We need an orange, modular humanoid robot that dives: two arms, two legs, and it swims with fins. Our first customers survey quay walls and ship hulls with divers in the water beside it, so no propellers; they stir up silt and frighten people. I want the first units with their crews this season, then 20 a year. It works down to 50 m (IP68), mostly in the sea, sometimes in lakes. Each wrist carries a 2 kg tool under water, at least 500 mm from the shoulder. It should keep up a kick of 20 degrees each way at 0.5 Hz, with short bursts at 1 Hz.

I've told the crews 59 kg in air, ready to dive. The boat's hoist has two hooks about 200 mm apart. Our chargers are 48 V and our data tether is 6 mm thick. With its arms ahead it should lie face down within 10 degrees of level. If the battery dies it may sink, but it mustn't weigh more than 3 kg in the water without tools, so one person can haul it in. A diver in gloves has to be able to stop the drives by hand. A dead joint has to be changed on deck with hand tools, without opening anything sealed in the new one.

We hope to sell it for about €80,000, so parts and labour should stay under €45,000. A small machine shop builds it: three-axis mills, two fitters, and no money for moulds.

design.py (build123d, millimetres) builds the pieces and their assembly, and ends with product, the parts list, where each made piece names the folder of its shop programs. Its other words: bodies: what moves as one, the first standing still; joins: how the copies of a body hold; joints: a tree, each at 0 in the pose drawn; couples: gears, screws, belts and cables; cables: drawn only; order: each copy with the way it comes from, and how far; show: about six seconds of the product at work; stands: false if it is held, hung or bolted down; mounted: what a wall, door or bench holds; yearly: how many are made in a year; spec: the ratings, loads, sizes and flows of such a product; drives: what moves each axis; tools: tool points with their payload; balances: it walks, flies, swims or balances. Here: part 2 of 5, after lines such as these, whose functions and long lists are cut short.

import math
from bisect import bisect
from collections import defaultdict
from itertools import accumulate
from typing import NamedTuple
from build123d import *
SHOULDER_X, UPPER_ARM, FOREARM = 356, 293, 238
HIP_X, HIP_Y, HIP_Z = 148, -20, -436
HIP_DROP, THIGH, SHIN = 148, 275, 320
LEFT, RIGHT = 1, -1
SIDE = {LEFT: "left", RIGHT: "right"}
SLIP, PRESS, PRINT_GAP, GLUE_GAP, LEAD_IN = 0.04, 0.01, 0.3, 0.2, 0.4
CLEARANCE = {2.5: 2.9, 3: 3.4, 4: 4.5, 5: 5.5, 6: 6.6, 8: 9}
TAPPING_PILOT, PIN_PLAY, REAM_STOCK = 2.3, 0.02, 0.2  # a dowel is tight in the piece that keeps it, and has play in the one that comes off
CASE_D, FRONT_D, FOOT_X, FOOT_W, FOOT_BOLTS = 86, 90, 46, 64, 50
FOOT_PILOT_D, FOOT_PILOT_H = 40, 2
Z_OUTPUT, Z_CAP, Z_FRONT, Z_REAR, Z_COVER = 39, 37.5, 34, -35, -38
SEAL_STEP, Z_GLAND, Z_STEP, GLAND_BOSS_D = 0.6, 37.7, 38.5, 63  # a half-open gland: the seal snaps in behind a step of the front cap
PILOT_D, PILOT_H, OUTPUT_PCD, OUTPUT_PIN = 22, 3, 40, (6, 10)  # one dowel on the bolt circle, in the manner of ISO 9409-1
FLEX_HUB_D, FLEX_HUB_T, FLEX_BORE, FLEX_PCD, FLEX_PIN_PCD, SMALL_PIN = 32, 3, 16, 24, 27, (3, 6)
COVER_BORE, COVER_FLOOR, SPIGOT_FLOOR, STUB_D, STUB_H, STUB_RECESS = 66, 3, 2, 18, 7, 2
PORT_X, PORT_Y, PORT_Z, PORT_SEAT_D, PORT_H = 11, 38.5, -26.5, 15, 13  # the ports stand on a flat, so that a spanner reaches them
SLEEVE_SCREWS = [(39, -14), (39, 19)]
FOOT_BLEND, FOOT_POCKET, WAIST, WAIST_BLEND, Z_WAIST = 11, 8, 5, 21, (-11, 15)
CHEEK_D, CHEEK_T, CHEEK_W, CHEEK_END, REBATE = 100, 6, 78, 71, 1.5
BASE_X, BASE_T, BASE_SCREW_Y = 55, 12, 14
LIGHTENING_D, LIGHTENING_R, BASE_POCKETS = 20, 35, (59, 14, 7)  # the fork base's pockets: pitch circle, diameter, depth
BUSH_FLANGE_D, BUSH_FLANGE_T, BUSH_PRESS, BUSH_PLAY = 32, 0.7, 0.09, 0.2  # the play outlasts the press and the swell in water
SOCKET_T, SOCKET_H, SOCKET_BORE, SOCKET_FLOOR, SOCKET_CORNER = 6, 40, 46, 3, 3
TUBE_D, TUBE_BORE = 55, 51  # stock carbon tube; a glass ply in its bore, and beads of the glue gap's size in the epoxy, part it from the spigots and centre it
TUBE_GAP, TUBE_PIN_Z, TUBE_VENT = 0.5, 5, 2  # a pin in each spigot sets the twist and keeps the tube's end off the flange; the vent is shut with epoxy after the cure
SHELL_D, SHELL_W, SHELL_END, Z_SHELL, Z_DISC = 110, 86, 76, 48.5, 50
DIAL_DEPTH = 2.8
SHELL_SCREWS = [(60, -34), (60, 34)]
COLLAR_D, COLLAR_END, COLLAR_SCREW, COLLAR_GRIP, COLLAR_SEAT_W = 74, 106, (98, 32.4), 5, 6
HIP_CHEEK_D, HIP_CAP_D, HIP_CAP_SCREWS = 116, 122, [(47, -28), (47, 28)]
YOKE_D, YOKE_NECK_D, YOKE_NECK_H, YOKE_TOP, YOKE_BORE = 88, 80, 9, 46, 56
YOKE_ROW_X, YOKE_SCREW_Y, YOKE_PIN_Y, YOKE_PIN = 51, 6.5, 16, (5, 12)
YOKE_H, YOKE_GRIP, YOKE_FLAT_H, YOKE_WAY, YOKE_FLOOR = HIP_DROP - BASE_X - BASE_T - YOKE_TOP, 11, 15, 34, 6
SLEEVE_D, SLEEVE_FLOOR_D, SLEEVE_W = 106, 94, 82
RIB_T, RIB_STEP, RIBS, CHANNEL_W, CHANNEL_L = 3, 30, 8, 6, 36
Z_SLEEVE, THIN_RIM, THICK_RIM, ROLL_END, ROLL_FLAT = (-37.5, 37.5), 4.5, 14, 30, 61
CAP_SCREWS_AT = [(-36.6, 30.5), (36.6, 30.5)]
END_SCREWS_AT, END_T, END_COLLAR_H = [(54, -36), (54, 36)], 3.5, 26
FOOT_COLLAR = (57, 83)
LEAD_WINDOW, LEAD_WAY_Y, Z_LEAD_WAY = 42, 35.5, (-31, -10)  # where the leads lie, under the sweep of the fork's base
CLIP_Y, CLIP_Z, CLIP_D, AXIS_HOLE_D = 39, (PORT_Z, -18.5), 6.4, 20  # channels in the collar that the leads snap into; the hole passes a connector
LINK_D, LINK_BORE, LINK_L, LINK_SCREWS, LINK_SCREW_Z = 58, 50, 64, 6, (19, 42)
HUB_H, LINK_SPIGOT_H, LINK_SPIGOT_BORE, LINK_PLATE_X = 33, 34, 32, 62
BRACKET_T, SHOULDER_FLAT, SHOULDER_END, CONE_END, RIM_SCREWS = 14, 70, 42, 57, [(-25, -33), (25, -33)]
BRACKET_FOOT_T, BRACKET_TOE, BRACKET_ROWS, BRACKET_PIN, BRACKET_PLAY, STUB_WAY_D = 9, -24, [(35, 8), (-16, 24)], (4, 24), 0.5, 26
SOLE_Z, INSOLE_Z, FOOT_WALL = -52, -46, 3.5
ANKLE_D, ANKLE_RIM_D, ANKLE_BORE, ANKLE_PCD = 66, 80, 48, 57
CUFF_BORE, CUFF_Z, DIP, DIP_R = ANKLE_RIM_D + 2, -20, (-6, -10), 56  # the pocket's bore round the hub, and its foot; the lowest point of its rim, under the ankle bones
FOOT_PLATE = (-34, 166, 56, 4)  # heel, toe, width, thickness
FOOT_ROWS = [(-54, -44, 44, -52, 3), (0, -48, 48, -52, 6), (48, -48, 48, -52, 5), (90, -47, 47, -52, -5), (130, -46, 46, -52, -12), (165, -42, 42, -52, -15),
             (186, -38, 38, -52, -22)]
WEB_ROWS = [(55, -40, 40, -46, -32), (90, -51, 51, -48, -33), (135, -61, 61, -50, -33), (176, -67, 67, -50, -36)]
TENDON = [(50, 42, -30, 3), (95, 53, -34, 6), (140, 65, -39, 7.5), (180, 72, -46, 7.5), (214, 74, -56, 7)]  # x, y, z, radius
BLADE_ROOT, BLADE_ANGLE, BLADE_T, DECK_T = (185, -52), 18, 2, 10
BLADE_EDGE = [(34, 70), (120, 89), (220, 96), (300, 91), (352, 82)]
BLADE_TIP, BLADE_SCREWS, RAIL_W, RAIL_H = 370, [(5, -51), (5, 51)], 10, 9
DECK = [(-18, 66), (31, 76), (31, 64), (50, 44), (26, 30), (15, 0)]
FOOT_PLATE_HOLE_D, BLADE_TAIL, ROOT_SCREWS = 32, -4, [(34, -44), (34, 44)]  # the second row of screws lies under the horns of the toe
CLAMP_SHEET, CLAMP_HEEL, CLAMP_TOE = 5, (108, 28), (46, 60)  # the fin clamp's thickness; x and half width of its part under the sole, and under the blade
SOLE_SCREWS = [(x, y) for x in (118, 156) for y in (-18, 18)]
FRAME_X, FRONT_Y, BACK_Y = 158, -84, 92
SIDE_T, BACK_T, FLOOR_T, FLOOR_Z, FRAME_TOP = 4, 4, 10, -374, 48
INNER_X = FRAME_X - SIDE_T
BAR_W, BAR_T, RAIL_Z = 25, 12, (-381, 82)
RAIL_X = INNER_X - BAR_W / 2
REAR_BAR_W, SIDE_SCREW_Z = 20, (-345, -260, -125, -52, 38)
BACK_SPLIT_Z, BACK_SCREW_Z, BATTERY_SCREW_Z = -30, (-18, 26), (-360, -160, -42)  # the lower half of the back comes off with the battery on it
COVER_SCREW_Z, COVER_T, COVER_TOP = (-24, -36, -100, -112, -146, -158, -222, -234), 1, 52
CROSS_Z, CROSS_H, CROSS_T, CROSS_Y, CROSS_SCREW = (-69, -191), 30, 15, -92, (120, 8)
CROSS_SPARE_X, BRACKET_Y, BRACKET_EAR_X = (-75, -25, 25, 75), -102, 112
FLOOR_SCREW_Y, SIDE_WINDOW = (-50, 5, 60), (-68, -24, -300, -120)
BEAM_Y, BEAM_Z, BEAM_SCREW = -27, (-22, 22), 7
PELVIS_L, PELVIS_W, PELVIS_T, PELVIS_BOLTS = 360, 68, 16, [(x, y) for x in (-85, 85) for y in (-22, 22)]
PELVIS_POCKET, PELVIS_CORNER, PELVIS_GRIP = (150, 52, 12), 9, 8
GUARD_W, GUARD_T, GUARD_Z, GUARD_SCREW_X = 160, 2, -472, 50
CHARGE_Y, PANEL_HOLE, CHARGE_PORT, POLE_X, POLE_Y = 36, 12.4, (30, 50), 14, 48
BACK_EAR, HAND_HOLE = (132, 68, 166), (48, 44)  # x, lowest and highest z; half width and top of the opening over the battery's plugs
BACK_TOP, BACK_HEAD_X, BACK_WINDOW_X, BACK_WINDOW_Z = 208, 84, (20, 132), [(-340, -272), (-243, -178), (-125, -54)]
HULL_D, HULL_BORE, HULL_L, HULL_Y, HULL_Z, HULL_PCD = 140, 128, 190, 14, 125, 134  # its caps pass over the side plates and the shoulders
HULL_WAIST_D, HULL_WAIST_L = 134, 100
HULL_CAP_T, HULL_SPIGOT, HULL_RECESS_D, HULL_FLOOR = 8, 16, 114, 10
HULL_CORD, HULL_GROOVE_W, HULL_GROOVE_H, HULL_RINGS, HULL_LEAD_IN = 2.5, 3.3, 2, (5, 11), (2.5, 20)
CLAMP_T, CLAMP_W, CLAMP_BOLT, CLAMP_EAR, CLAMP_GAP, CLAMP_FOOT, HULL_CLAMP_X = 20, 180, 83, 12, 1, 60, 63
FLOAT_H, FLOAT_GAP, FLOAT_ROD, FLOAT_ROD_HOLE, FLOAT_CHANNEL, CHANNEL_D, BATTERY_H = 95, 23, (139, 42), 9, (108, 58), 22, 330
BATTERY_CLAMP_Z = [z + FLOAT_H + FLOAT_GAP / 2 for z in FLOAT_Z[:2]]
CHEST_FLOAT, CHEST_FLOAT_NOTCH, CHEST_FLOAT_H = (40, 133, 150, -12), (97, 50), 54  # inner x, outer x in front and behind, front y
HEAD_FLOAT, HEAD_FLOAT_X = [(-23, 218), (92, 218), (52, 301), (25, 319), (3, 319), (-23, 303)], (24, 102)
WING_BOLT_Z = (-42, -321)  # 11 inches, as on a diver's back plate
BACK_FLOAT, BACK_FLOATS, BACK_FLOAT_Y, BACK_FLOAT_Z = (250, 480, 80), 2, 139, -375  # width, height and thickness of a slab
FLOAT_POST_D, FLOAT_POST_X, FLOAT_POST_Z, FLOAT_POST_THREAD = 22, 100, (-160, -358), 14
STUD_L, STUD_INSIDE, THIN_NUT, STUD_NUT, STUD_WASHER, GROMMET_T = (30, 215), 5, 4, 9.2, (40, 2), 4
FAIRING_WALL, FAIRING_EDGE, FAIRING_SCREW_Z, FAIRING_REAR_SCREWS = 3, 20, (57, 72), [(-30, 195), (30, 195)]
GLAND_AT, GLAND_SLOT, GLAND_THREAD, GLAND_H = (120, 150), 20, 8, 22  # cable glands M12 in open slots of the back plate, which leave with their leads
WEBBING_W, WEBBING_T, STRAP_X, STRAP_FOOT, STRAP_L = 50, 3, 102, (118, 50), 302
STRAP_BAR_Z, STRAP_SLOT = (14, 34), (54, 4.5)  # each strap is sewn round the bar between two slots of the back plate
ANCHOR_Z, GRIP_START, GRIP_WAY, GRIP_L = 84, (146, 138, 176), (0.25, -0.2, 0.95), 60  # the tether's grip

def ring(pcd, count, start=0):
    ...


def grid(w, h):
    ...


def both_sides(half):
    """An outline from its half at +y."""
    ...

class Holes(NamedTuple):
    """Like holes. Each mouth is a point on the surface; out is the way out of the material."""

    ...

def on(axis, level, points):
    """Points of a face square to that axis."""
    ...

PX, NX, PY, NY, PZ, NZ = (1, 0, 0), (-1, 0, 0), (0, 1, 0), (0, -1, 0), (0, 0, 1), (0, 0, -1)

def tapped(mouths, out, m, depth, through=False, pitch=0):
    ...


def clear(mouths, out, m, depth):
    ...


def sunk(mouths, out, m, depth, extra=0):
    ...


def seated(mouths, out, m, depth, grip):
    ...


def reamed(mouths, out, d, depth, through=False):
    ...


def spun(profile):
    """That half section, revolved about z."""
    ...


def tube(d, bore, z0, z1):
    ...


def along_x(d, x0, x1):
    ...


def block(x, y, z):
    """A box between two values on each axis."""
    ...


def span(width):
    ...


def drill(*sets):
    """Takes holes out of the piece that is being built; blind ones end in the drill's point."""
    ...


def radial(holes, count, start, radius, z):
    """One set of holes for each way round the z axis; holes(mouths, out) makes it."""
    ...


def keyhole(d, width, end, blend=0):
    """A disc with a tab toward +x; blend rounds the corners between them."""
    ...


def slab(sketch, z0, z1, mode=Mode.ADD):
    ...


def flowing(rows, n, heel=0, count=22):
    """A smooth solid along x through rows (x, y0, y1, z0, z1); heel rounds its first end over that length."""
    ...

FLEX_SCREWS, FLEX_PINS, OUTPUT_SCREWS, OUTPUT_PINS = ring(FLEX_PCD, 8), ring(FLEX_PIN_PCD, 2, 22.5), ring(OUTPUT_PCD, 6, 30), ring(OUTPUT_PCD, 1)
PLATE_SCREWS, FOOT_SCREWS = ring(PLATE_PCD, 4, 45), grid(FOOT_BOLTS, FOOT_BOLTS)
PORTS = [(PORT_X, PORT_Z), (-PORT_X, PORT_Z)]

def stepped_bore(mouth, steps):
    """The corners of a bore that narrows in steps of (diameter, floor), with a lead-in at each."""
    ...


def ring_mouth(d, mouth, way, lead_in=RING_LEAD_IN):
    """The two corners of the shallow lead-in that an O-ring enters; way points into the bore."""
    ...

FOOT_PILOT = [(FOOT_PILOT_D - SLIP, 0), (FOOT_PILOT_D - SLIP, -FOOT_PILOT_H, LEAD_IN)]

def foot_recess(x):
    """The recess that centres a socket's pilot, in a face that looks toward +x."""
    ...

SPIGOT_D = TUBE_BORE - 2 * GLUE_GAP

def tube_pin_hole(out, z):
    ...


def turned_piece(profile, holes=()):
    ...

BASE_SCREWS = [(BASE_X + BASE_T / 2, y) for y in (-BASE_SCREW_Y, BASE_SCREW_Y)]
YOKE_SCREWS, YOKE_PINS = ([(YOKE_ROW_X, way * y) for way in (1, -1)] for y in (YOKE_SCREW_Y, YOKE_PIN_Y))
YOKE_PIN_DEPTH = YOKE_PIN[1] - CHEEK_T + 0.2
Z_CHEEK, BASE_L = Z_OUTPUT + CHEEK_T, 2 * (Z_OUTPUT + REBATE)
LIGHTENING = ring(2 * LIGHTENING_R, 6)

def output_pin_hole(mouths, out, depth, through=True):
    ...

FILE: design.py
def cheek_holes(ends, shell):
    return [sunk(on("z", Z_CHEEK, OUTPUT_SCREWS), PZ, 4, CHEEK_T), sunk(on("z", Z_CHEEK, ends), PZ, 5, CHEEK_T),
            tapped(on("z", Z_CHEEK, shell), PZ, 3, CHEEK_T, through=True), output_pin_hole(on("z", Z_OUTPUT, OUTPUT_PINS), NZ, CHEEK_T)]


LIGHTENING_HOLES = Holes(on("z", Z_CHEEK, LIGHTENING), PZ, LIGHTENING_D, CHEEK_T, True)
FORK_CHEEK_HOLES = cheek_holes(BASE_SCREWS, SHELL_SCREWS)
HIP_CHEEK_HOLES = cheek_holes(YOKE_SCREWS, HIP_CAP_SCREWS) + [reamed(on("z", Z_OUTPUT, YOKE_PINS), NZ, YOKE_PIN[0] + PIN_PLAY, CHEEK_T, True)]
PILOT_BORE = [(0, Z_OUTPUT), *stepped_bore(Z_OUTPUT, [(PILOT_D, Z_CHEEK)]), (0, Z_CHEEK)]


def make_fork_cheek():
    with BuildPart() as cheek:
        slab(keyhole(CHEEK_D, CHEEK_W, CHEEK_END, 8), Z_OUTPUT, Z_CHEEK)
        add(block((BASE_X, CHEEK_END), span(CHEEK_W), (Z_OUTPUT, Z_OUTPUT + REBATE)), mode=Mode.SUBTRACT)
        add(spun(PILOT_BORE), mode=Mode.SUBTRACT)
        drill(*FORK_CHEEK_HOLES, LIGHTENING_HOLES)
    return cheek.part


def make_hip_cheek():
    with BuildPart() as cheek:
        add(tube(HIP_CHEEK_D, 0, Z_OUTPUT, Z_CHEEK))
        add(spun(PILOT_BORE), mode=Mode.SUBTRACT)
        drill(*HIP_CHEEK_HOLES, LIGHTENING_HOLES)
    return cheek.part


FORK_BASE_HOLES = [tapped(on("x", BASE_X + BASE_T, FOOT_SCREWS), PX, 5, BASE_T, through=True),
                   *(tapped(on("z", way * BASE_L / 2, BASE_SCREWS), (0, 0, way), 5, 11) for way in (1, -1)),
                   Holes(on("x", BASE_X + BASE_T, ring(BASE_POCKETS[0], 4)), PX, *BASE_POCKETS[1:])]


def make_fork_base():
    with BuildPart() as base:
        add(block((BASE_X, BASE_X + BASE_T), span(CHEEK_W), span(BASE_L)))
        add(foot_recess(BASE_X + BASE_T), mode=Mode.SUBTRACT)
        drill(*FORK_BASE_HOLES)
    return base.part


IDLER_BUSH = [(STUB_D + BUSH_PLAY, Z_OUTPUT - BUSH_FLANGE_T, 0.3), (BUSH_FLANGE_D, Z_OUTPUT - BUSH_FLANGE_T), (BUSH_FLANGE_D, Z_OUTPUT),
              (PILOT_D + BUSH_PRESS, Z_OUTPUT), (PILOT_D + BUSH_PRESS, Z_CHEEK - 0.2, LEAD_IN), (STUB_D + BUSH_PLAY, Z_CHEEK - 0.2)]


def make_idler_bush():
    return turned_piece(IDLER_BUSH)


HIP_YOKE = [(YOKE_WAY, -FOOT_PILOT_H), *FOOT_PILOT[::-1], (YOKE_NECK_D, 0, LEAD_IN), (YOKE_NECK_D, YOKE_NECK_H + 0.5),
            (YOKE_D, YOKE_NECK_H + 0.5, LEAD_IN), (YOKE_D, YOKE_H, LEAD_IN), (YOKE_BORE, YOKE_H, LEAD_IN), (YOKE_BORE, YOKE_FLOOR), (YOKE_WAY, YOKE_FLOOR)]
HIP_YOKE_HOLES = [seated(on("z", YOKE_H, FOOT_SCREWS), PZ, 5, YOKE_H, YOKE_GRIP),
                  *(tapped(on("y", way * Z_OUTPUT, [(y, YOKE_H + YOKE_TOP - x) for x, y in YOKE_SCREWS]), (0, way, 0), 5, 13.5, through=True) for way in (1, -1)),
                  *(reamed(on("y", way * Z_OUTPUT, [(y, YOKE_H + YOKE_TOP - x) for x, y in YOKE_PINS]), (0, way, 0), YOKE_PIN[0], YOKE_PIN_DEPTH) for way in (1, -1))]


def make_hip_yoke():
    with BuildPart() as yoke:
        add(spun(HIP_YOKE))
        add([block(span(YOKE_D), (way * Z_OUTPUT, way * YOKE_D), (YOKE_H - YOKE_FLAT_H, YOKE_H)) for way in (1, -1)], mode=Mode.SUBTRACT)
        drill(*HIP_YOKE_HOLES)
    return yoke.part


SOCKET_HOLES = [sunk(on("z", SOCKET_T, FOOT_SCREWS), PZ, 5, SOCKET_T)]
SOCKET_PIN_HOLE = tube_pin_hole(PX, SOCKET_T + TUBE_PIN_Z)
SHOULDER_SOCKET_HOLES = radial(lambda at, out: tapped(at, out, 4, 10, through=True), LINK_SCREWS, 30, (LINK_BORE - SLIP) / 2, [SOCKET_T + LINK_L - LINK_SCREW_Z[1]])


def socket_profile(d, bore, height):
    top = SOCKET_T + height
    return [(0, -FOOT_PILOT_H), *FOOT_PILOT[::-1], (d, 0), (d, top, 0.8), (bore, top), (bore, SOCKET_FLOOR), (0, SOCKET_FLOOR)]


def socket(d, bore, height, holes=()):
    with BuildPart() as piece:
        with BuildSketch():
            RectangleRounded(FOOT_W, FOOT_W, SOCKET_CORNER)
        extrude(amount=SOCKET_T)
        add(tube(bore, 0, SOCKET_FLOOR, SOCKET_T), mode=Mode.SUBTRACT)
        add(spun(socket_profile(d, bore, height)))
        drill(*SOCKET_HOLES, *holes)
    return piece.part


def make_tube_socket():
    return socket(SPIGOT_D, SOCKET_BORE, SOCKET_H, [SOCKET_PIN_HOLE])


def make_shoulder_socket():
    return socket(LINK_BORE - SLIP, LINK_SPIGOT_BORE, LINK_SPIGOT_H, SHOULDER_SOCKET_HOLES)


A1_X = FRAME_X + BRACKET_PLAY - Z_COVER
LINK_START = SHOULDER_X - FOOT_X - SOCKET_T - LINK_L - A1_X - Z_OUTPUT
SHOULDER_HUB = [(PILOT_D, 0, LEAD_IN), (LINK_BORE - SLIP, 0, LEAD_IN), (LINK_BORE - SLIP, HUB_H, 0.8), (PILOT_D, HUB_H)]
SHOULDER_HUB_HOLES = [seated(on("z", HUB_H, OUTPUT_SCREWS), PZ, 4, HUB_H, CHEEK_T), output_pin_hole(on("z", 0, OUTPUT_PINS), NZ, CHEEK_T, False)]
SHOULDER_HUB_RADIAL = radial(lambda at, out: tapped(at, out, 4, 7.6), LINK_SCREWS, 0, (LINK_BORE - SLIP) / 2, [LINK_START + LINK_SCREW_Z[0]])
SHOULDER_TUBE = [(LINK_BORE, 0, LEAD_IN), (LINK_D, 0, LEAD_IN), (LINK_D, LINK_L, LEAD_IN), (LINK_BORE, LINK_L, LEAD_IN)]
LINK_SINK = 0.4
SHOULDER_TUBE_HOLES = radial(lambda at, out: sunk(at, out, 4, 5, LINK_SINK), LINK_SCREWS, 0, LINK_D / 2, LINK_SCREW_Z)


def make_shoulder_hub():
    return turned_piece(SHOULDER_HUB, SHOULDER_HUB_HOLES + SHOULDER_HUB_RADIAL)


def make_shoulder_tube():
    return turned_piece(SHOULDER_TUBE, SHOULDER_TUBE_HOLES)


BRACKET_BACK, Z_BRACKET_FOOT = FOOT_X + BRACKET_T, (INNER_X - BRACKET_FOOT_T - A1_X, INNER_X - A1_X)
BRACKET_SCREWS, BRACKET_PINS = both_sides(BRACKET_ROWS), both_sides([BRACKET_PIN])
BEAM_SCREWS = [(BEAM_Y + y, z) for z in BEAM_Z for y in span(2 * BEAM_SCREW)]
RIM_SCREW_HOLES = seated(on("x", SHOULDER_FLAT, RIM_SCREWS), PX, 3, SHOULDER_FLAT - BRACKET_BACK, 6)
SHOULDER_BRACKET_HOLES = [seated(on("x", BRACKET_BACK, FOOT_SCREWS), PX, 5, BRACKET_T, 8), tapped(on("x", BRACKET_BACK, RIM_SCREWS), PX, 3, 9),
                          tapped(on("z", Z_BRACKET_FOOT[0], BRACKET_SCREWS), NZ, 5, BRACKET_FOOT_T, through=True),
                          reamed(on("z", Z_BRACKET_FOOT[0], BRACKET_PINS), NZ, OUTPUT_PIN[0], BRACKET_FOOT_T, True),
                          clear(on("z", Z_BRACKET_FOOT[0], [(-y, z) for y, z in BEAM_SCREWS]), NZ, 4, BRACKET_FOOT_T)]


def make_shoulder_bracket():
    """An angle. Its foot lies inside the side plate, on two dowels and a row of screws at each side of the axis; its upright stands out through the plate."""
    with BuildPart() as bracket:
        add(block((FOOT_X, BRACKET_BACK), span(FOOT_W), (Z_BRACKET_FOOT[0], Z_FRONT)))
        add(block((BRACKET_TOE, FOOT_X), span(FOOT_W), Z_BRACKET_FOOT))
        add(tube(STUB_WAY_D, 0, *Z_BRACKET_FOOT), mode=Mode.SUBTRACT)
        add(spun([(0, 0), *FOOT_PILOT, (0, -FOOT_PILOT_H)]).moved(Pos(FOOT_X) * Rot(0, 90, 0)))
        drill(*SHOULDER_BRACKET_HOLES)
    return bracket.part


FORK_END, FOOT_END = BASE_X + BASE_T + SOCKET_T, FOOT_X + SOCKET_T
TUBE_SPAN = {"Upper arm tube": UPPER_ARM - FORK_END - FOOT_END, "Forearm tube": FOREARM - FORK_END + Z_COVER, "Thigh tube": THIGH - 2 * FOOT_END,
             "Shin tube": SHIN - FORK_END + Z_COVER}
TUBE_L = {name: round(length - 2 * TUBE_GAP) for name, length in TUBE_SPAN.items()}


def make_limb_tube(name, twist=0):
    """Each end is slotted across for its spigot's pin; twist is the angle between the two slots."""
    with BuildPart() as limb:
        add(tube(TUBE_D, TUBE_BORE, TUBE_GAP, TUBE_GAP + TUBE_L[name]))
        for z, angle in ((0, 0), (TUBE_SPAN[name], twist)):
            with BuildSketch(Plane.YZ.rotated((0, 0, angle))):
                with Locations((0, z)):
                    SlotCenterToCenter(2 * TUBE_PIN_Z, SMALL_PIN[0] + 0.05, rotation=90)
            extrude(amount=TUBE_D, both=True, mode=Mode.SUBTRACT)
        drill(Holes([(0, -TUBE_D / 2, SOCKET_H + 2 * TUBE_VENT)], NY, TUBE_VENT, TUBE_D - TUBE_BORE, True))
    return limb.part


# ================================================================ orange shrouds
def sleeve(end, flat, room, thin=THIN_RIM, thick=THICK_RIM, bay=15):
    """The ribbed sleeve of a module, from its rear face to z = end; flat: how far its foot side stands out; room: how far it is hollow there."""
    rear, floor_w = Z_SLEEVE[0], FOOT_W + 6
    closed, sunk_to = flat > room, max(room + 2.5, flat - 9)
    with BuildPart() as piece:
        slab(keyhole(SLEEVE_FLOOR_D, floor_w, min(flat, sunk_to)), rear, end)
        for z0, z1 in ((rear, rear + thin), (end - thick, end)):
            slab(keyhole(SLEEVE_D, SLEEVE_W, flat), z0, z1)
        with BuildSketch(Plane.XY.offset(rear)):
            with PolarLocations(SLEEVE_FLOOR_D / 2 - 1, RIBS, 180 - RIB_STEP * (RIBS - 1) / 2, RIBS * RIB_STEP):
                Rectangle((SLEEVE_D - SLEEVE_FLOOR_D) / 2 + 0.5, RIB_T, align=(Align.MIN, Align.CENTER))
            with Locations((flat - 1.5 * closed, 0)):
                Rectangle(4.5 + 9 * closed, SLEEVE_W - 3, align=(Align.MAX, Align.CENTER))
            if closed:
                with Locations((sunk_to, 0)), GridLocations(1, 26, 1, 3):
                    Rectangle(10, bay, align=(Align.MIN, Align.CENTER), mode=Mode.SUBTRACT)
        extrude(amount=end - rear)
        for width, z0, z1, mode in ((CHANNEL_W + 2 * RIB_T, rear, rear + CHANNEL_L + RIB_T, Mode.ADD), (CHANNEL_W, rear + thin, rear + CHANNEL_L, Mode.SUBTRACT)):
            with BuildSketch(Plane.XY.offset(z0)):  # a short channel in every second bay
                with PolarLocations(SLEEVE_FLOOR_D / 2 + (-1 if mode == Mode.ADD else 0.2), 2, 180 - RIB_STEP, 4 * RIB_STEP):
                    Rectangle(5, width, align=(Align.MIN, Align.CENTER))
            extrude(amount=z1 - z0, mode=mode)
        with BuildSketch(Plane.XY.offset(rear)):  # pads round the ports
            Circle(SLEEVE_D / 2 - 3)
            Rectangle(2 * PORT_X + PORT_SEAT_D - 2, SLEEVE_D, mode=Mode.INTERSECT)
        extrude(amount=22)
        slab(keyhole(FRONT_D + 2 * PRINT_GAP, FOOT_W + 2 * PRINT_GAP, room + PRINT_GAP, FOOT_BLEND), rear, end, Mode.SUBTRACT)
        add(block((flat, SLEEVE_D), span(SLEEVE_D), (rear, end)), mode=Mode.SUBTRACT)
        with BuildSketch(Plane.XZ):  # open to the rear, so that it slides on over the penetrators
            with Locations(*[(x, z - 10) for x, z in PORTS]):
                SlotCenterToCenter(20, PORT_SEAT_D, rotation=90)
        extrude(amount=-SLEEVE_D, mode=Mode.SUBTRACT)
        add([Solid.make_cylinder(4, 1, Plane(seat, z_dir=PY)) for seat in on("y", FOOT_W / 2, SLEEVE_SCREWS)])
        drill(Holes(on("y", SLEEVE_W / 2, SLEEVE_SCREWS), PY, CLEARANCE[3], (SLEEVE_W - FOOT_W) / 2, True, seat=(6.4, (SLEEVE_W - floor_w) / 2)))
    return piece.part


def make_hinge_sleeve(hand=LEFT):
    with BuildPart() as piece:
        add(sleeve(Z_SLEEVE[1], FOOT_X, FOOT_X))
        add([block(span(LEAD_WINDOW), (0, SLEEVE_D), (Z_SLEEVE[0], Z_LEAD_WAY[1])), block((0, FOOT_X), (LEAD_WAY_Y, SLEEVE_D), Z_LEAD_WAY)], mode=Mode.SUBTRACT)
        drill(Holes(on("x", FOOT_X, CAP_SCREWS_AT), PX, TAPPING_PILOT, 10))
        if hand == RIGHT:
            mirror(about=Plane.XZ, mode=Mode.REPLACE)
    return piece.part


def make_roll_sleeve(hand=LEFT):
    with BuildPart() as piece:
        add(sleeve(ROLL_END, ROLL_FLAT, FOOT_X, thin=1.5, bay=14))
        drill(Holes(on("z", Z_SLEEVE[0], END_SCREWS_AT), NZ, TAPPING_PILOT, 11))
        if hand == RIGHT:
            mirror(about=Plane.XZ, mode=Mode.REPLACE)
    return piece.part


def make_shoulder_sleeve(hand=LEFT):
    with BuildPart() as piece:
        add(sleeve(SHOULDER_END, SHOULDER_FLAT, BRACKET_BACK, thin=10, thick=17, bay=22))
        slab(keyhole(SLEEVE_FLOOR_D - 1, FOOT_W + 4, SHOULDER_FLAT - 4), Z_OUTPUT - 0.5, SHOULDER_END)
        add(spun([(0, SHOULDER_END), (LINK_D + 16, SHOULDER_END), (LINK_D + 8, CONE_END, 1), (0, CONE_END)]))
        with BuildSketch(Plane.XZ.offset(-RIB_T / 2), mode=Mode.PRIVATE) as gusset:
            Polygon((LINK_D / 2, SHOULDER_END), (SLEEVE_D / 2 - 4, SHOULDER_END), (LINK_D / 2 + 4, CONE_END - 1), (LINK_D / 2, CONE_END - 1), align=None)
        rib = extrude(gusset.sketch, RIB_T, mode=Mode.PRIVATE)
        with PolarLocations(0, 8, 22.5):
            add(rib)
        add([tube(LINK_D + 1.5, 0, Z_CAP, CONE_END), tube(GLAND_BOSS_D + 3, 0, Z_CAP, Z_OUTPUT)], mode=Mode.SUBTRACT)
        add([along_x(7, BRACKET_BACK, BRACKET_BACK + 1).moved(Pos(0, y, z)) for y, z in RIM_SCREWS])
        drill(RIM_SCREW_HOLES)
        if hand == RIGHT:
            mirror(about=Plane.XZ, mode=Mode.REPLACE)
    return piece.part


def foot_cover(top, collar, bore):
    with BuildPart() as piece:
        add(block((FOOT_X, top), span(SLEEVE_W), Z_SLEEVE))
        fillet(piece.edges().filter_by(Axis.Z).group_by(Axis.X)[-1], 2)
        if collar:
            add(along_x(COLLAR_D, top, collar))
            fillet(piece.edges().group_by(Axis.X)[-1], 2)
            add([along_x(CLIP_D, FOOT_X, top).moved(Pos(0, way * CLIP_Y, z)) for way in (1, -1) for z in CLIP_Z], mode=Mode.SUBTRACT)
        add([block((FOOT_X, FOOT_END + PRINT_GAP), span(FOOT_W + 2 * PRINT_GAP), Z_SLEEVE), along_x(bore + 2 * PRINT_GAP, FOOT_X, COLLAR_END)], mode=Mode.SUBTRACT)
        drill(seated(on("x", top, CAP_SCREWS_AT), PX, 3, top - FOOT_X, 5))
    return piece.part


def make_tube_collar():
    return foot_cover(*FOOT_COLLAR, TUBE_D)


def make_shoulder_plate():
    return foot_cover(LINK_PLATE_X, 0, LINK_D)


Z_END = Z_COVER - PRINT_GAP - END_T + 0.8


def make_end_collar():
    with BuildPart() as piece:
        slab(keyhole(SLEEVE_D, SLEEVE_W, ROLL_FLAT), Z_END, Z_SLEEVE[0])
        add(spun([(0, Z_END), (COLLAR_D, Z_END), (COLLAR_D - 2, Z_END - END_COLLAR_H, 1.5), (0, Z_END - END_COLLAR_H)]))
        add([tube(CASE_D + 2 * PRINT_GAP, 0, Z_COVER - PRINT_GAP, Z_REAR), tube(TUBE_D + 2 * PRINT_GAP, 0, Z_END - END_COLLAR_H, Z_REAR)], mode=Mode.SUBTRACT)
        drill(clear(on("z", Z_END, END_SCREWS_AT), NZ, 3, END_T))
    return piece.part


def dial(d):
    """The two fan-shaped recesses and the slot in the face of a cheek's cover."""
    with BuildSketch() as fans:
        Circle(d / 2 - 6)
        Circle(29, mode=Mode.SUBTRACT)
        Polygon((0, 0), (d * 0.56, -d * 0.83), (d * 0.56, d * 0.83), align=None, mode=Mode.SUBTRACT)
        Rectangle(d, 7, mode=Mode.SUBTRACT)
        with Locations((29, 0)):
            Rectangle(d / 2 - 38, 13, align=(Align.MIN, Align.CENTER))
    return fans.sketch


SHELL_GRIP = 1.8


def shell_screws(points, face):
    return Holes(on("z", face, points), PZ, CLEARANCE[3], face - Z_CHEEK, True, seat=(6.2, face - Z_CHEEK - SHELL_GRIP))

def make_fork_shell(patterned=True, collar=True, hole=4):
    with BuildPart() as shell:
        slab(keyhole(SHELL_D, SHELL_W, SHELL_END), Z_OUTPUT, Z_SHELL)
        add(block((BASE_X, SHELL_END), span(SHELL_W), (0, Z_OUTPUT)))
        fillet(shell.edges().filter_by(Axis.Z).group_by(Axis.X)[-1], 2)
        if patterned:
            add(spun([(0, Z_SHELL), (SHELL_D, Z_SHELL), (SHELL_D, Z_DISC, 1), (0, Z_DISC)]))
            slab(dial(SHELL_D), Z_DISC - DIAL_DEPTH, Z_DISC, Mode.SUBTRACT)
        else:
            add(tube(hole, 0, Z_CHEEK, Z_SHELL), mode=Mode.SUBTRACT)  # a drain, or the way of a lead on the axis
        if collar:
            add(spun([(0, SHELL_END), (COLLAR_D, SHELL_END), (COLLAR_D, COLLAR_END, 2), (0, COLLAR_END)]).rotate(Axis.Y, 90))
            split(bisect_by=Plane.XY)
        slab(keyhole(CHEEK_D + 2, CHEEK_W + 2 * PRINT_GAP, CHEEK_END + PRINT_GAP), Z_OUTPUT, Z_CHEEK, Mode.SUBTRACT)
        add(block((BASE_X, FORK_END + PRINT_GAP), span(CHEEK_W + 2 * PRINT_GAP), (0, BASE_L / 2)), mode=Mode.SUBTRACT)
        add(along_x((TUBE_D if collar else YOKE_NECK_D) + 2 * PRINT_GAP, BASE_X + BASE_T - PRINT_GAP, COLLAR_END), mode=Mode.SUBTRACT)
        drill(shell_screws(SHELL_SCREWS, Z_SHELL))
        if collar:
            mouths = [(COLLAR_SCREW[0], way * COLLAR_SCREW[1], COLLAR_D / 2) for way in (1, -1)]
            drill(Holes(mouths, PZ, CLEARANCE[3] if patterned else TAPPING_PILOT, COLLAR_D / 2, True))
            if patterned:
                with BuildSketch(Plane.XY.offset(COLLAR_GRIP)):  # the heads' seats are open to the side
                    for x, y, _ in mouths:
                        SlotCenterPoint((x, math.copysign(COLLAR_D / 2, y)), (x, y), COLLAR_SEAT_W)
                extrude(amount=COLLAR_D / 2, dir=PZ, mode=Mode.SUBTRACT)
    return shell.part


def make_hip_cap():
    with BuildPart() as cap:
        add(spun([(0, Z_CHEEK), (HIP_CHEEK_D + 2 * PRINT_GAP, Z_CHEEK), (HIP_CHEEK_D + 2 * PRINT_GAP, Z_OUTPUT), (HIP_CAP_D, Z_OUTPUT), (HIP_CAP_D, Z_DISC, 1),
                  (0, Z_DISC)]))
        slab(dial(HIP_CAP_D), Z_DISC - DIAL_DEPTH, Z_DISC, Mode.SUBTRACT)
        drill(shell_screws(HIP_CAP_SCREWS, Z_DISC))
    return cap.part


# ================================================================ foot and fin
ANKLE_Z, ANKLE_SCREWS = INSOLE_Z + FOOT_PLATE[3], ring(ANKLE_PCD, 4, 45)
ANKLE_HUB = [(PILOT_D, 0, LEAD_IN), (ANKLE_RIM_D, 0, 1), (ANKLE_RIM_D, -14), (ANKLE_D, -21), (ANKLE_D, ANKLE_Z, LEAD_IN), (ANKLE_BORE, ANKLE_Z, LEAD_IN),
             (ANKLE_BORE, -CHEEK_T), (PILOT_D, -CHEEK_T)]
ANKLE_HUB_HOLES = [clear(on("z", 0, OUTPUT_SCREWS), PZ, 4, CHEEK_T), tapped(on("z", ANKLE_Z, ANKLE_SCREWS), NZ, 5, 11.5),
                   output_pin_hole([(-x, y, 0) for x, y in OUTPUT_PINS], PZ, CHEEK_T)]
BLADE = Pos(BLADE_ROOT[0], 0, BLADE_ROOT[1]) * Rot(0, BLADE_ANGLE, 0)


def make_ankle_hub():
    return turned_piece(ANKLE_HUB, ANKLE_HUB_HOLES)


def flat_piece(outline, t, holes=(), radius=0):
    """A plate in the xy plane; holes are (points, diameter)."""
    with BuildPart() as plate:
        with BuildSketch() as face:
            with BuildLine():
                Polyline(*outline, close=True)
            make_face()
            if radius:
                fillet(face.vertices(), radius)
            for points, d in holes:
                with Locations(*points):
                    Circle(d / 2, mode=Mode.SUBTRACT)
        extrude(amount=t, dir=PZ)
    return plate.part


FOOT_PLATE_HOLES = [tapped(on("z", 0, SOLE_SCREWS), NZ, 5, FOOT_PLATE[3], through=True)]


def make_foot_plate():
    heel, toe, width, t = FOOT_PLATE
    with BuildPart() as plate:
        add(flat_piece(both_sides([(heel, width / 2), (toe, width / 2)]), t, [(ANKLE_SCREWS, CLEARANCE[5]), ([(0, 0)], FOOT_PLATE_HOLE_D)], 8))
        drill(*FOOT_PLATE_HOLES)
    return plate.part


CLAMP_KNEE = BLADE_ROOT[0] - BLADE_T / math.sin(math.radians(BLADE_ANGLE))  # where the blade's underside meets the sole's plane
CLAMP_BEND = CLAMP_KNEE - 2 * CLAMP_SHEET * math.tan(math.radians(BLADE_ANGLE / 2))
CLAMP_OUTLINE = [CLAMP_HEEL, (CLAMP_BEND - 12, CLAMP_TOE[1])]
SOLE_HOLES = clear(on("z", SOLE_Z - CLAMP_SHEET, SOLE_SCREWS), NZ, 5, CLAMP_SHEET)


def make_fin_clamp():
    """A bent plate that carries the blade on two rows of screws, and runs back under the sole to the foot plate."""
    toe = BLADE * Pos(CLAMP_TOE[0], 0, -BLADE_T)
    with BuildPart() as clamp:
        with BuildSketch(Plane.XZ) as side:
            Polygon((CLAMP_HEEL[0], SOLE_Z), (CLAMP_HEEL[0], SOLE_Z - CLAMP_SHEET),
                    (CLAMP_KNEE - CLAMP_SHEET * math.tan(math.radians(BLADE_ANGLE / 2)), SOLE_Z - CLAMP_SHEET),
                    *[(p.X, p.Z) for p in ((toe * Pos(0, 0, -CLAMP_SHEET)).position, toe.position)], (CLAMP_KNEE, SOLE_Z), align=None)
            for z, radius in ((SOLE_Z, 2 * CLAMP_SHEET), (SOLE_Z - CLAMP_SHEET, CLAMP_SHEET)):
                fillet(side.vertices().sort_by_distance((CLAMP_KNEE, z, 0))[0], radius)
        extrude(amount=CLAMP_TOE[1], both=True)
        with BuildSketch(Plane.XY.offset(SOLE_Z + 1)):
            Polygon(*both_sides([*CLAMP_OUTLINE, (2 * CLAMP_KNEE, CLAMP_TOE[1])])[::-1], align=None)
        extrude(amount=-40, mode=Mode.INTERSECT)
        drill(SOLE_HOLES)
        add([tube(CLEARANCE[4], 0, -10, 0).moved(BLADE * Pos(x, y)) for x, y in BLADE_SCREWS + ROOT_SCREWS], mode=Mode.SUBTRACT)
    return clamp.part


def deck(setback):
    """The horned toe of the foot, in the blade's plane."""
    with BuildSketch() as outline:
        Polygon(*both_sides([DECK[0]] + [(x - setback, y) for x, y in DECK[1:]])[::-1], align=None)
        fillet(outline.vertices().filter_by(lambda v: abs(v.Y) < 1), 40)
        fillet(outline.vertices().filter_by(lambda v: abs(abs(v.Y) - DECK[4][1]) < 0.01), 14)
        fillet(outline.vertices().filter_by(lambda v: abs(abs(v.Y) - DECK[3][1]) < 0.01), 4)
    return outline.sketch


def make_foot():
    heel, _, width, _ = FOOT_PLATE
    room = [(x + FOOT_WALL * (k == 0), y0 + FOOT_WALL, y1 - FOOT_WALL, z0 + FOOT_WALL, z1 - FOOT_WALL)
            for k, (x, y0, y1, z0, z1) in enumerate(FOOT_ROWS[:-1])] + [(196, -33, 33, SOLE_Z + FOOT_WALL, -22)]
    with BuildPart() as foot:
        add(flowing(FOOT_ROWS, (2.8, 5), heel=42))
        add(flowing(WEB_ROWS, (4, 4), count=8))
        for way in (1, -1):
            add(Solid.make_loft([Wire.make_circle(r, Plane((x, way * y, z), x_dir=PZ, z_dir=PX)) for x, y, z, r in TENDON]))
        for setback, height in ((0, DECK_T - 4), (5, DECK_T - 2), (10, DECK_T)):
            extrude(deck(setback).moved(BLADE), height, dir=Plane(BLADE).z_dir)
        add(block((BLADE_TAIL - 1, 80), span(200), (-30, 0)).moved(BLADE), mode=Mode.SUBTRACT)  # the blade's seat
        add(flowing(room, (2.8, 5), heel=39).split(Plane.XY.offset(INSOLE_Z)), mode=Mode.SUBTRACT)
        add(block((heel + 12, 215), span(width + 1), (INSOLE_Z, ANKLE_Z + 1)), mode=Mode.SUBTRACT)
        with BuildSketch(Plane.XZ, mode=Mode.PRIVATE) as scoops:  # the open toe, and the dip under the ankle bones
            Polygon((158, -5), (166, -25), (181, -41), (200, -41), (200, -5), align=None)
            with Locations((DIP[0], DIP[1] + DIP_R)):
                Circle(DIP_R)
        add([extrude(face, reach, both=True, mode=Mode.PRIVATE) for face, reach in zip(scoops.sketch.faces().sort_by(Axis.X), (60, 41))], mode=Mode.SUBTRACT)
        add(spun([(0, CUFF_Z), (CUFF_BORE, CUFF_Z), (CUFF_BORE, DIP[1]), (FRONT_D + 2, -1), (FRONT_D + 2, 10), (0, 10)]), mode=Mode.SUBTRACT)
        drill(sunk(on("z", SOLE_Z, ANKLE_SCREWS), NZ, 5, 7), clear(on("z", SOLE_Z, SOLE_SCREWS), NZ, 5, 7))
        add([tube(10.5, 0, -1, 3.5).moved(BLADE * Pos(x, y)) for x, y in ROOT_SCREWS], mode=Mode.SUBTRACT)
        add([tube(CLEARANCE[4], 0, -1, DECK_T + 1).moved(BLADE * Pos(x, y)) for x, y in BLADE_SCREWS], mode=Mode.SUBTRACT)
    return foot.part


def make_fin_blade():
    (x0, y0), (x1, y1) = BLADE_EDGE[0], BLADE_EDGE[-1]
    with BuildPart() as blade:
        with BuildSketch():
            with BuildLine():
                Spline(*BLADE_EDGE)
                Polyline((x1, y1), (BLADE_TIP, 0), (x1, -y1))
                Spline(*[(x, -y) for x, y in BLADE_EDGE])
                Polyline((x0, -y0), (BLADE_TAIL, 6 - y0), (BLADE_TAIL, y0 - 6), (x0, y0))
            make_face()
            with Locations(*BLADE_SCREWS, *ROOT_SCREWS):
                Circle(CLEARANCE[4] / 2, mode=Mode.SUBTRACT)
        extrude(amount=BLADE_T, dir=NZ)
    return blade.part


def make_fin_rail():
    """A rubber bead with a slot for the blade's edge; turned over, it fits the other edge."""
    with BuildPart() as rail:
        add(Solid.make_loft([Wire.make_ellipse(RAIL_W / 2 + 1, RAIL_H / 2, Plane((x, y + 1, -BLADE_T / 2), x_dir=PY, z_dir=PX)) for x, y in BLADE_EDGE]))
        add(make_fin_blade(), mode=Mode.SUBTRACT)
    return rail.part


def make_fin_tip():
    x, y = BLADE_EDGE[-1]
    with BuildPart() as trim:
        with BuildSketch(Plane.XY.offset(-BLADE_T - 1.5)):
            Polygon((BLADE_TIP + 3, 0), (x + 4, y - 7), (x - 7, y - 7), (BLADE_TIP - 8, 0), (x - 7, 7 - y), (x + 4, 7 - y), align=None)
        extrude(amount=BLADE_T + 3, dir=PZ)
        add(make_fin_blade(), mode=Mode.SUBTRACT)
    return trim.part


# ================================================================ torso frame
RAIL_BACK_Y, REAR_RAIL_Y, FLOOR_TOP = FRONT_Y + BAR_T, BACK_Y - BAR_T, FLOOR_Z + FLOOR_T
FRONT_RAIL_HOLES = [tapped(on("y", FRONT_Y, [(0, z) for z in COVER_SCREW_Z + FAIRING_SCREW_Z]), NY, 3, BAR_T, through=True),
                    tapped(on("y", FRONT_Y, [(0, z) for z in CROSS_Z]), NY, 5, BAR_T, through=True),
                    *(tapped(on("x", way * BAR_W / 2, [(FRONT_Y + BAR_T / 2, z) for z in SIDE_SCREW_Z]), (way, 0, 0), 4, 7.2) for way in (1, -1))]
REAR_RAIL_X = INNER_X - REAR_BAR_W / 2
REAR_RAIL_HOLES = [tapped(on("y", BACK_Y, [(0, z) for z in BACK_SCREW_Z + BATTERY_SCREW_Z]), PY, 5, BAR_T, through=True),
                   *(tapped(on("x", way * REAR_BAR_W / 2, [(BACK_Y - BAR_T / 2, z) for z in SIDE_SCREW_Z]), (way, 0, 0), 4, 7.2) for way in (1, -1))]
CROSS_L, CROSS_SCREWS = 2 * (INNER_X - BAR_W - 0.5), [(CROSS_SCREW[0], way * CROSS_SCREW[1]) for way in (1, -1)]
CROSS_BAR_HOLES = [tapped(on("y", CROSS_Y, [(way * x, z) for way in (1, -1) for x, z in CROSS_SCREWS]), NY, 4, CROSS_T, through=True),
                   tapped(on("y", CROSS_Y, [(x, 0) for x in CROSS_SPARE_X]), NY, 3, CROSS_T, through=True)]
BEAM_X = INNER_X - BRACKET_FOOT_T
SHOULDER_BEAM_HOLES = [tapped(on("x", way * BEAM_X, [(y, 0) for y in span(2 * BEAM_SCREW)]), (way, 0, 0), 4, 9) for way in (1, -1)]


def bar(x, y, z, holes):
    with BuildPart() as piece:
        add(block(x, y, z))
        drill(*holes)
    return piece.part


def make_front_rail():
    return bar(span(BAR_W), (FRONT_Y, RAIL_BACK_Y), RAIL_Z, FRONT_RAIL_HOLES)


def make_rear_rail():
    return bar(span(REAR_BAR_W), (REAR_RAIL_Y, BACK_Y), (FLOOR_Z, FRAME_TOP), REAR_RAIL_HOLES)


def make_cross_bar():
    return bar(span(CROSS_L), (CROSS_Y, CROSS_Y + CROSS_T), span(CROSS_H), CROSS_BAR_HOLES)


def make_shoulder_beam():
    return bar(span(2 * BEAM_X), span(BAR_W), span(BAR_T), SHOULDER_BEAM_HOLES)


BAR_BRACKET_HOLES = [seated(on("y", BRACKET_Y, [(RAIL_X, 0)]), NY, 5, FRONT_Y - BRACKET_Y, 12), seated(on("y", BRACKET_Y, CROSS_SCREWS), NY, 4, CROSS_Y - BRACKET_Y, 6)]


def make_bar_bracket():
    with BuildPart() as bracket:
        add(block((BRACKET_EAR_X, INNER_X), (BRACKET_Y, FRONT_Y), span(CROSS_H)))
        add(block((BRACKET_EAR_X, INNER_X - BAR_W), (CROSS_Y, FRONT_Y), span(CROSS_H)), mode=Mode.SUBTRACT)
        drill(*BAR_BRACKET_HOLES)
    return bracket.part


FRONT_RAIL_SCREWS, REAR_RAIL_SCREWS = ([(y, z) for z in SIDE_SCREW_Z] for y in (FRONT_Y + BAR_T / 2, BACK_Y - BAR_T / 2))
FLOOR_SCREWS = [(y, FLOOR_Z + FLOOR_T / 2) for y in FLOOR_SCREW_Y]
SIDE_SCREWS = FRONT_RAIL_SCREWS + REAR_RAIL_SCREWS + FLOOR_SCREWS + BEAM_SCREWS
SHOULDER_BOLTS, SHOULDER_PINS = ([(-x, y) for x, y in points] for points in (BRACKET_SCREWS, BRACKET_PINS))


def side_plate_holes(side):
    return [sunk(on("x", side * FRAME_X, SIDE_SCREWS), (side, 0, 0), 4, SIDE_T), sunk(on("x", side * FRAME_X, SHOULDER_BOLTS), (side, 0, 0), 5, SIDE_T),
            output_pin_hole(on("x", side * FRAME_X, SHOULDER_PINS), (side, 0, 0), SIDE_T)]


def make_side_plate(side=LEFT):
    y0, y1, z0, z1 = SIDE_WINDOW
    with BuildPart() as plate:
        with BuildSketch(Plane.YZ.offset(INNER_X)):
            with Locations(((FRONT_Y + BACK_Y) / 2, (FLOOR_Z + FRAME_TOP) / 2)):
                RectangleRounded(BACK_Y - FRONT_Y, FRAME_TOP - FLOOR_Z, 2)
            with Locations(((y0 + y1) / 2, (z0 + z1) / 2)):
                RectangleRounded(y1 - y0, z1 - z0, 8, mode=Mode.SUBTRACT)
            Circle(STUB_WAY_D / 2, mode=Mode.SUBTRACT)
            with Locations((-FOOT_X - (BRACKET_T - FOOT_PILOT_H) / 2, 0)):  # the bracket's upright passes with its pilot
                RectangleRounded(BRACKET_T + FOOT_PILOT_H + 2 * BRACKET_PLAY, FOOT_W + 2 * BRACKET_PLAY, 2 * BRACKET_PLAY, mode=Mode.SUBTRACT)
        extrude(amount=SIDE_T)
        drill(*side_plate_holes(LEFT))
        if side == RIGHT:
            mirror(about=Plane.YZ, mode=Mode.REPLACE)
    return plate.part


GLANDS = {side: (side * GLAND_AT[0], GLAND_AT[1]) for side in SIDE}
BACK_SCREWS, BATTERY_PLATE_SCREWS = ([(side * REAR_RAIL_X, z) for side in SIDE for z in levels] for levels in (BACK_SCREW_Z, BATTERY_SCREW_Z))
HULL_SADDLE_SCREWS = [(side * HULL_CLAMP_X, HULL_Z + way * CLAMP_FOOT) for side in SIDE for way in (1, -1)]
BATTERY_SADDLE_SCREWS = [(way * CLAMP_FOOT, z) for z in BATTERY_CLAMP_Z for way in (1, -1)]
WING_STUDS, FLOAT_POSTS = [(0, z) for z in WING_BOLT_Z], [(side * FLOAT_POST_X, z) for side in SIDE for z in FLOAT_POST_Z]
BACK_PLATE_HOLES = [sunk(on("y", BACK_Y + BACK_T, BACK_SCREWS), PY, 5, BACK_T), sunk(on("y", BACK_Y + BACK_T, HULL_SADDLE_SCREWS), PY, 5, BACK_T),
                    tapped([(GLAND_AT[0], BACK_Y + BACK_T, ANCHOR_Z)], PY, 6, BACK_T, through=True),
                    tapped(on("y", BACK_Y + BACK_T, FAIRING_REAR_SCREWS), PY, 3, BACK_T, through=True)]
BATTERY_PLATE_HOLES = [sunk(on("y", BACK_Y + BACK_T, points), PY, 5, BACK_T) for points in (BATTERY_PLATE_SCREWS, BATTERY_SADDLE_SCREWS)]


def make_battery_plate():
    """The lower half of the back. It carries battery, wing and back float, and comes off the rails by six screws."""
    (x0, x1), top = BACK_WINDOW_X, BACK_SPLIT_Z - 0.5
    with BuildPart() as plate:
        with BuildSketch(Plane.XZ.offset(-BACK_Y - BACK_T)):
            with Locations((0, (FLOOR_Z + top) / 2)):
                RectangleRounded(2 * INNER_X, top - FLOOR_Z, 5)
            for z0, z1 in BACK_WINDOW_Z:
                with Locations(*[(side * (x0 + x1) / 2, (z0 + z1) / 2) for side in SIDE]):
                    RectangleRounded(x1 - x0, z1 - z0, 12, mode=Mode.SUBTRACT)
            with Locations(*WING_STUDS, *FLOAT_POSTS):
                Circle(CLEARANCE[8] / 2, mode=Mode.SUBTRACT)
        extrude(amount=BACK_T)
        drill(*BATTERY_PLATE_HOLES)
    return plate.part


def make_back_plate():
    ear, low, high = BACK_EAR
    half = [HAND_HOLE, (HAND_HOLE[0], BACK_SPLIT_Z), (INNER_X, BACK_SPLIT_Z), (INNER_X, FRAME_TOP - 2), (ear, low), (ear, high), (BACK_HEAD_X, high + 10), (BACK_HEAD_X, BACK_TOP)]
    with BuildPart() as plate:
        with BuildSketch(Plane.XZ.offset(-BACK_Y - BACK_T)) as face:
            Polygon(*half, *[(-x, z) for x, z in reversed(half)], align=None)
            fillet(face.vertices(), 5)
            with Locations((0, HULL_Z)):
                RectangleRounded(90, 120, 12, mode=Mode.SUBTRACT)
            with Locations(*[(side * STRAP_X, z + way * STRAP_SLOT[1] / 2) for side in SIDE for z, way in zip(STRAP_BAR_Z, (-1, 1))]):
                RectangleRounded(*STRAP_SLOT, 2, mode=Mode.SUBTRACT)
            with Locations(*[(side * ear, GLAND_AT[1]) for side in SIDE]):
                SlotCenterToCenter(2 * (ear - GLAND_AT[0]), PANEL_HOLE, mode=Mode.SUBTRACT)
        extrude(amount=BACK_T)
        drill(*BACK_PLATE_HOLES)
    return plate.part


PELVIS_SCREWS = [(x, HIP_Y + y) for x, y in PELVIS_BOLTS]
RODS = [(side * FLOAT_ROD[0], FLOAT_ROD[1]) for side in SIDE]
GUARD_SCREWS = [(way * GUARD_SCREW_X, FLOOR_Z + FLOOR_T / 2) for way in (1, -1)]
FLOOR_PLATE_HOLES = [tapped(on("z", FLOOR_Z, PELVIS_SCREWS), NZ, 6, FLOOR_T, through=True), tapped(on("z", FLOOR_Z, RODS), NZ, 6, FLOOR_T, through=True),
                     *(tapped(on("x", side * INNER_X, FLOOR_SCREWS), (side, 0, 0), 4, 7.2) for side in SIDE),
                     *(tapped(on("y", y, GUARD_SCREWS), out, 4, 9.2) for y, out in ((RAIL_BACK_Y, NY), (REAR_RAIL_Y, PY)))]
FLOOR_WINDOWS = [(0, HULL_Y - 6, 116, 112), (-98, 42, 60, 56), (98, 42, 60, 56), (-120, -32, 44, 58), (120, -32, 44, 58)]


def make_floor_plate():
    with BuildPart() as plate:
        with BuildSketch(Plane.XY.offset(FLOOR_Z)):
            with Locations((0, RAIL_BACK_Y)):
                Rectangle(2 * INNER_X, REAR_RAIL_Y - RAIL_BACK_Y, align=(Align.CENTER, Align.MIN))
            for x, y, w, h in FLOOR_WINDOWS:
                with Locations((x, y)):
                    RectangleRounded(w, h, 20, mode=Mode.SUBTRACT)
        extrude(amount=FLOOR_T)
        drill(*FLOOR_PLATE_HOLES)
    return plate.part


HIP_SCREWS = [(side * HIP_X + x, y) for side in SIDE for x, y in FOOT_SCREWS]
PELVIS_BEAM_HOLES = [seated(on("z", PELVIS_T, HIP_SCREWS), PZ, 5, PELVIS_T, PELVIS_GRIP), seated(on("z", 0, PELVIS_BOLTS), NZ, 6, PELVIS_T, PELVIS_GRIP)]


def make_pelvis_beam():
    length, width, depth = PELVIS_POCKET
    with BuildPart() as beam:
        with BuildSketch():
            RectangleRounded(PELVIS_L, PELVIS_W, 3)
        extrude(amount=PELVIS_T)
        with GridLocations(2 * HIP_X, 1, 2, 1):
            add(spun([(0, 0), *FOOT_PILOT, (0, -FOOT_PILOT_H)]))
        with BuildSketch(Plane.XY.offset(PELVIS_T)):
            RectangleRounded(length, width, PELVIS_CORNER)
            with GridLocations(2 * HIP_X, 1, 2, 1):
                Circle(FOOT_PILOT_D / 2)
        extrude(amount=-depth, mode=Mode.SUBTRACT)
        drill(*PELVIS_BEAM_HOLES)
    return beam.part


GUARD_R, GUARD_TOP, ANODE_SCREWS = 10, FLOOR_TOP - 0.3, [(x, y) for x in (-40, 40) for y in (-30, 40)]


def make_pelvis_guard():
    with BuildPart() as guard:
        with BuildSketch(Plane.YZ):
            for t, mode in ((GUARD_T, Mode.ADD), (0, Mode.SUBTRACT)):
                with Locations(((RAIL_BACK_Y + REAR_RAIL_Y) / 2, GUARD_Z - t)):
                    RectangleRounded(REAR_RAIL_Y - RAIL_BACK_Y + 2 * t, 300, GUARD_R + t, align=(Align.CENTER, Align.MIN), mode=mode)
        extrude(amount=GUARD_W / 2, both=True)
        split(bisect_by=Plane.XY.offset(GUARD_TOP), keep=Keep.BOTTOM)
        drill(clear(on("y", RAIL_BACK_Y - GUARD_T, GUARD_SCREWS), NY, 4, GUARD_T), clear(on("y", REAR_RAIL_Y + GUARD_T, GUARD_SCREWS), PY, 4, GUARD_T),
              clear(on("z", GUARD_Z, ANODE_SCREWS), PZ, 5, GUARD_T), Holes([(0, CHARGE_Y, GUARD_Z)], PZ, PANEL_HOLE, GUARD_T, True))
    return guard.part


COVER_SCREWS = [(side * RAIL_X, z) for side in SIDE for z in COVER_SCREW_Z]


def make_belly_cover():
    half = INNER_X - 1
    return flat_piece([(-half, FLOOR_TOP + 0.5), (half, FLOOR_TOP + 0.5), (half, COVER_TOP), (-half, COVER_TOP)], COVER_T, [(COVER_SCREWS, CLEARANCE[3])], 3)


# ================================================================ hulls and floats
SADDLE_H = BACK_Y - HULL_Y
CLAMP_BOLTS = [(way * CLAMP_BOLT, 0) for way in (1, -1)]
HULL_SADDLE_HOLES = [tapped(on("y", CLAMP_GAP / 2, CLAMP_BOLTS), NY, 5, 14.5), tapped(on("y", SADDLE_H, [(way * CLAMP_FOOT, 0) for way in (1, -1)]), PY, 5, 13.5)]
HULL_STRAP_HOLES = [clear(on("y", -CLAMP_EAR, CLAMP_BOLTS), NY, 5, CLAMP_EAR - CLAMP_GAP / 2)]


def make_hull_saddle():
    with BuildPart() as saddle:
        with BuildSketch():
            half = [(CLAMP_W / 2, CLAMP_GAP / 2), (CLAMP_W / 2, 20), (CLAMP_FOOT + 8, SADDLE_H)]
            Polygon(*half, *[(-x, y) for x, y in reversed(half)], align=None)
            Circle(HULL_D / 2, mode=Mode.SUBTRACT)
        extrude(amount=CLAMP_T / 2, both=True)
        drill(*HULL_SADDLE_HOLES)
    return saddle.part


def make_hull_strap():
    with BuildPart() as strap:
        with BuildSketch() as face:
            with Locations((0, -4)):
                Circle(HULL_D / 2 + 4)
            Rectangle(CLAMP_W, 2 * CLAMP_EAR)
            fillet(face.vertices().filter_by(lambda v: abs(v.Y + CLAMP_EAR) < 0.01 and abs(v.X) < CLAMP_W / 2 - 1), 4.5)
            Circle(HULL_D / 2, mode=Mode.SUBTRACT)
            with Locations((0, -CLAMP_GAP / 2)):
                Rectangle(2 * CLAMP_W, CLAMP_W, align=(Align.CENTER, Align.MIN), mode=Mode.SUBTRACT)
        extrude(amount=CLAMP_T / 2, both=True)
        drill(*HULL_STRAP_HOLES)
    return strap.part


FLOAT_Y = RAIL_BACK_Y + COVER_T + 3, REAR_RAIL_Y - 1


def make_float():
    """One of a stack of three at each side of the battery, which leaves between them to the rear; turned over, it fits the other side."""
    y0, y1 = FLOAT_Y
    with BuildPart() as piece:
        with BuildSketch():
            with Locations((12, y0)):
                Rectangle(INNER_X - 13, y1 - y0, align=Align.MIN)
            with Locations((0, HULL_Y)):
                Circle(HULL_D / 2 + 1, mode=Mode.SUBTRACT)
            with Locations((FLOAT_CHANNEL[0], y1)):
                SlotCenterToCenter(2 * (y1 - FLOAT_CHANNEL[1]), CHANNEL_D, rotation=90, mode=Mode.SUBTRACT)
            with Locations((0, HULL_Y)):
                Rectangle(HULL_D + 2, 100, align=(Align.CENTER, Align.MIN), mode=Mode.SUBTRACT)
            with Locations(FLOAT_ROD):
                Circle(FLOAT_ROD_HOLE / 2, mode=Mode.SUBTRACT)
        extrude(amount=FLOAT_H)
    return piece.part


def make_spacer_float():
    """It keeps two floats apart beside a clamp of the battery; turned over, it fits the other side."""
    (y0, y1), inner, x, y = FLOAT_Y, CLAMP_W / 2 + 2, FLOAT_CHANNEL[0] + CHANNEL_D / 2, FLOAT_CHANNEL[1] - CHANNEL_D / 2
    with BuildPart() as piece:
        with BuildSketch() as face:
            Polygon((inner, y0), (INNER_X - 1, y0), (INNER_X - 1, y1), (x, y1), (x, y), (inner, y), align=None)
            fillet(face.vertices().sort_by_distance((x, y, 0))[0], CHANNEL_D / 2)
            with Locations(FLOAT_ROD):
                Circle(FLOAT_ROD_HOLE / 2, mode=Mode.SUBTRACT)
        extrude(amount=FLOAT_GAP)
    return piece.part


def make_chest_float():
    """It lies on a stack, behind the shoulder beams, with a notch for the leg's lead; turned over, it fits the other side."""
    (inner, narrow, outer, front), (x, y), rear = CHEST_FLOAT, CHEST_FLOAT_NOTCH, FLOAT_Y[1]
    with BuildPart() as piece:
        with BuildSketch() as face:
            Polygon((inner, front), (narrow, front), (outer, y), (x, y), (x, rear), (inner, rear), align=None)
            fillet(face.vertices().sort_by_distance((x, y, 0))[0], 11)
            with Locations(FLOAT_ROD):
                Circle(FLOAT_ROD_HOLE / 2, mode=Mode.SUBTRACT)
        extrude(amount=CHEST_FLOAT_H)
    return piece.part


BACK_FLOAT_HOLES = [(x, z - BACK_FLOAT_Z) for x, z in FLOAT_POSTS]
FLOAT_POST_L = BACK_FLOAT_Y - STUD_WASHER[1] - BACK_Y - BACK_T
FLOAT_POST = [(0, 0), (FLOAT_POST_D, 0, LEAD_IN), (FLOAT_POST_D, FLOAT_POST_L, 0.8), (0, FLOAT_POST_L)]
FLOAT_POST_HOLES = [tapped([(0, 0, z)], out, 8, FLOAT_POST_THREAD) for z, out in ((0, NZ), (FLOAT_POST_L, PZ))]


def make_float_post():
    """Four of them stand on the battery plate and reach through the wing's centre panel; the back float is clamped on their ends."""
    return turned_piece(FLOAT_POST, FLOAT_POST_HOLES)


def make_back_float():
    """One of the slabs on the lower back, under the bottle, where they carry the weight of the legs."""
    return flat_piece(grid(*BACK_FLOAT[:2]), BACK_FLOAT[2], [(BACK_FLOAT_HOLES, CLEARANCE[8])], 25)


def make_head_float():
    """Its outline is the fairing's, seen from the side."""
    return flat_piece(HEAD_FLOAT, HEAD_FLOAT_X[1] - HEAD_FLOAT_X[0])


HULL_SCREWS = ring(HULL_PCD, 6, 30)
HULL_TUBE = [*ring_mouth(HULL_BORE, -HULL_L / 2, 1, HULL_LEAD_IN)[::-1], (HULL_D, -HULL_L / 2), (HULL_D, -HULL_WAIST_L / 2), (HULL_WAIST_D, -HULL_WAIST_L / 2), (HULL_WAIST_D, HULL_WAIST_L / 2),
             (HULL_D, HULL_WAIST_L / 2), (HULL_D, HULL_L / 2), *ring_mouth(HULL_BORE, HULL_L / 2, -1, HULL_LEAD_IN)]
HULL_TUBE_HOLES = [tapped(on("z", way * HULL_L / 2, HULL_SCREWS), (0, 0, way), 3, 7) for way in (1, -1)]
HULL_GROOVE_D, Z_HULL_FLOOR = HULL_BORE - 2 * HULL_GROOVE_H, HULL_CAP_T - HULL_FLOOR
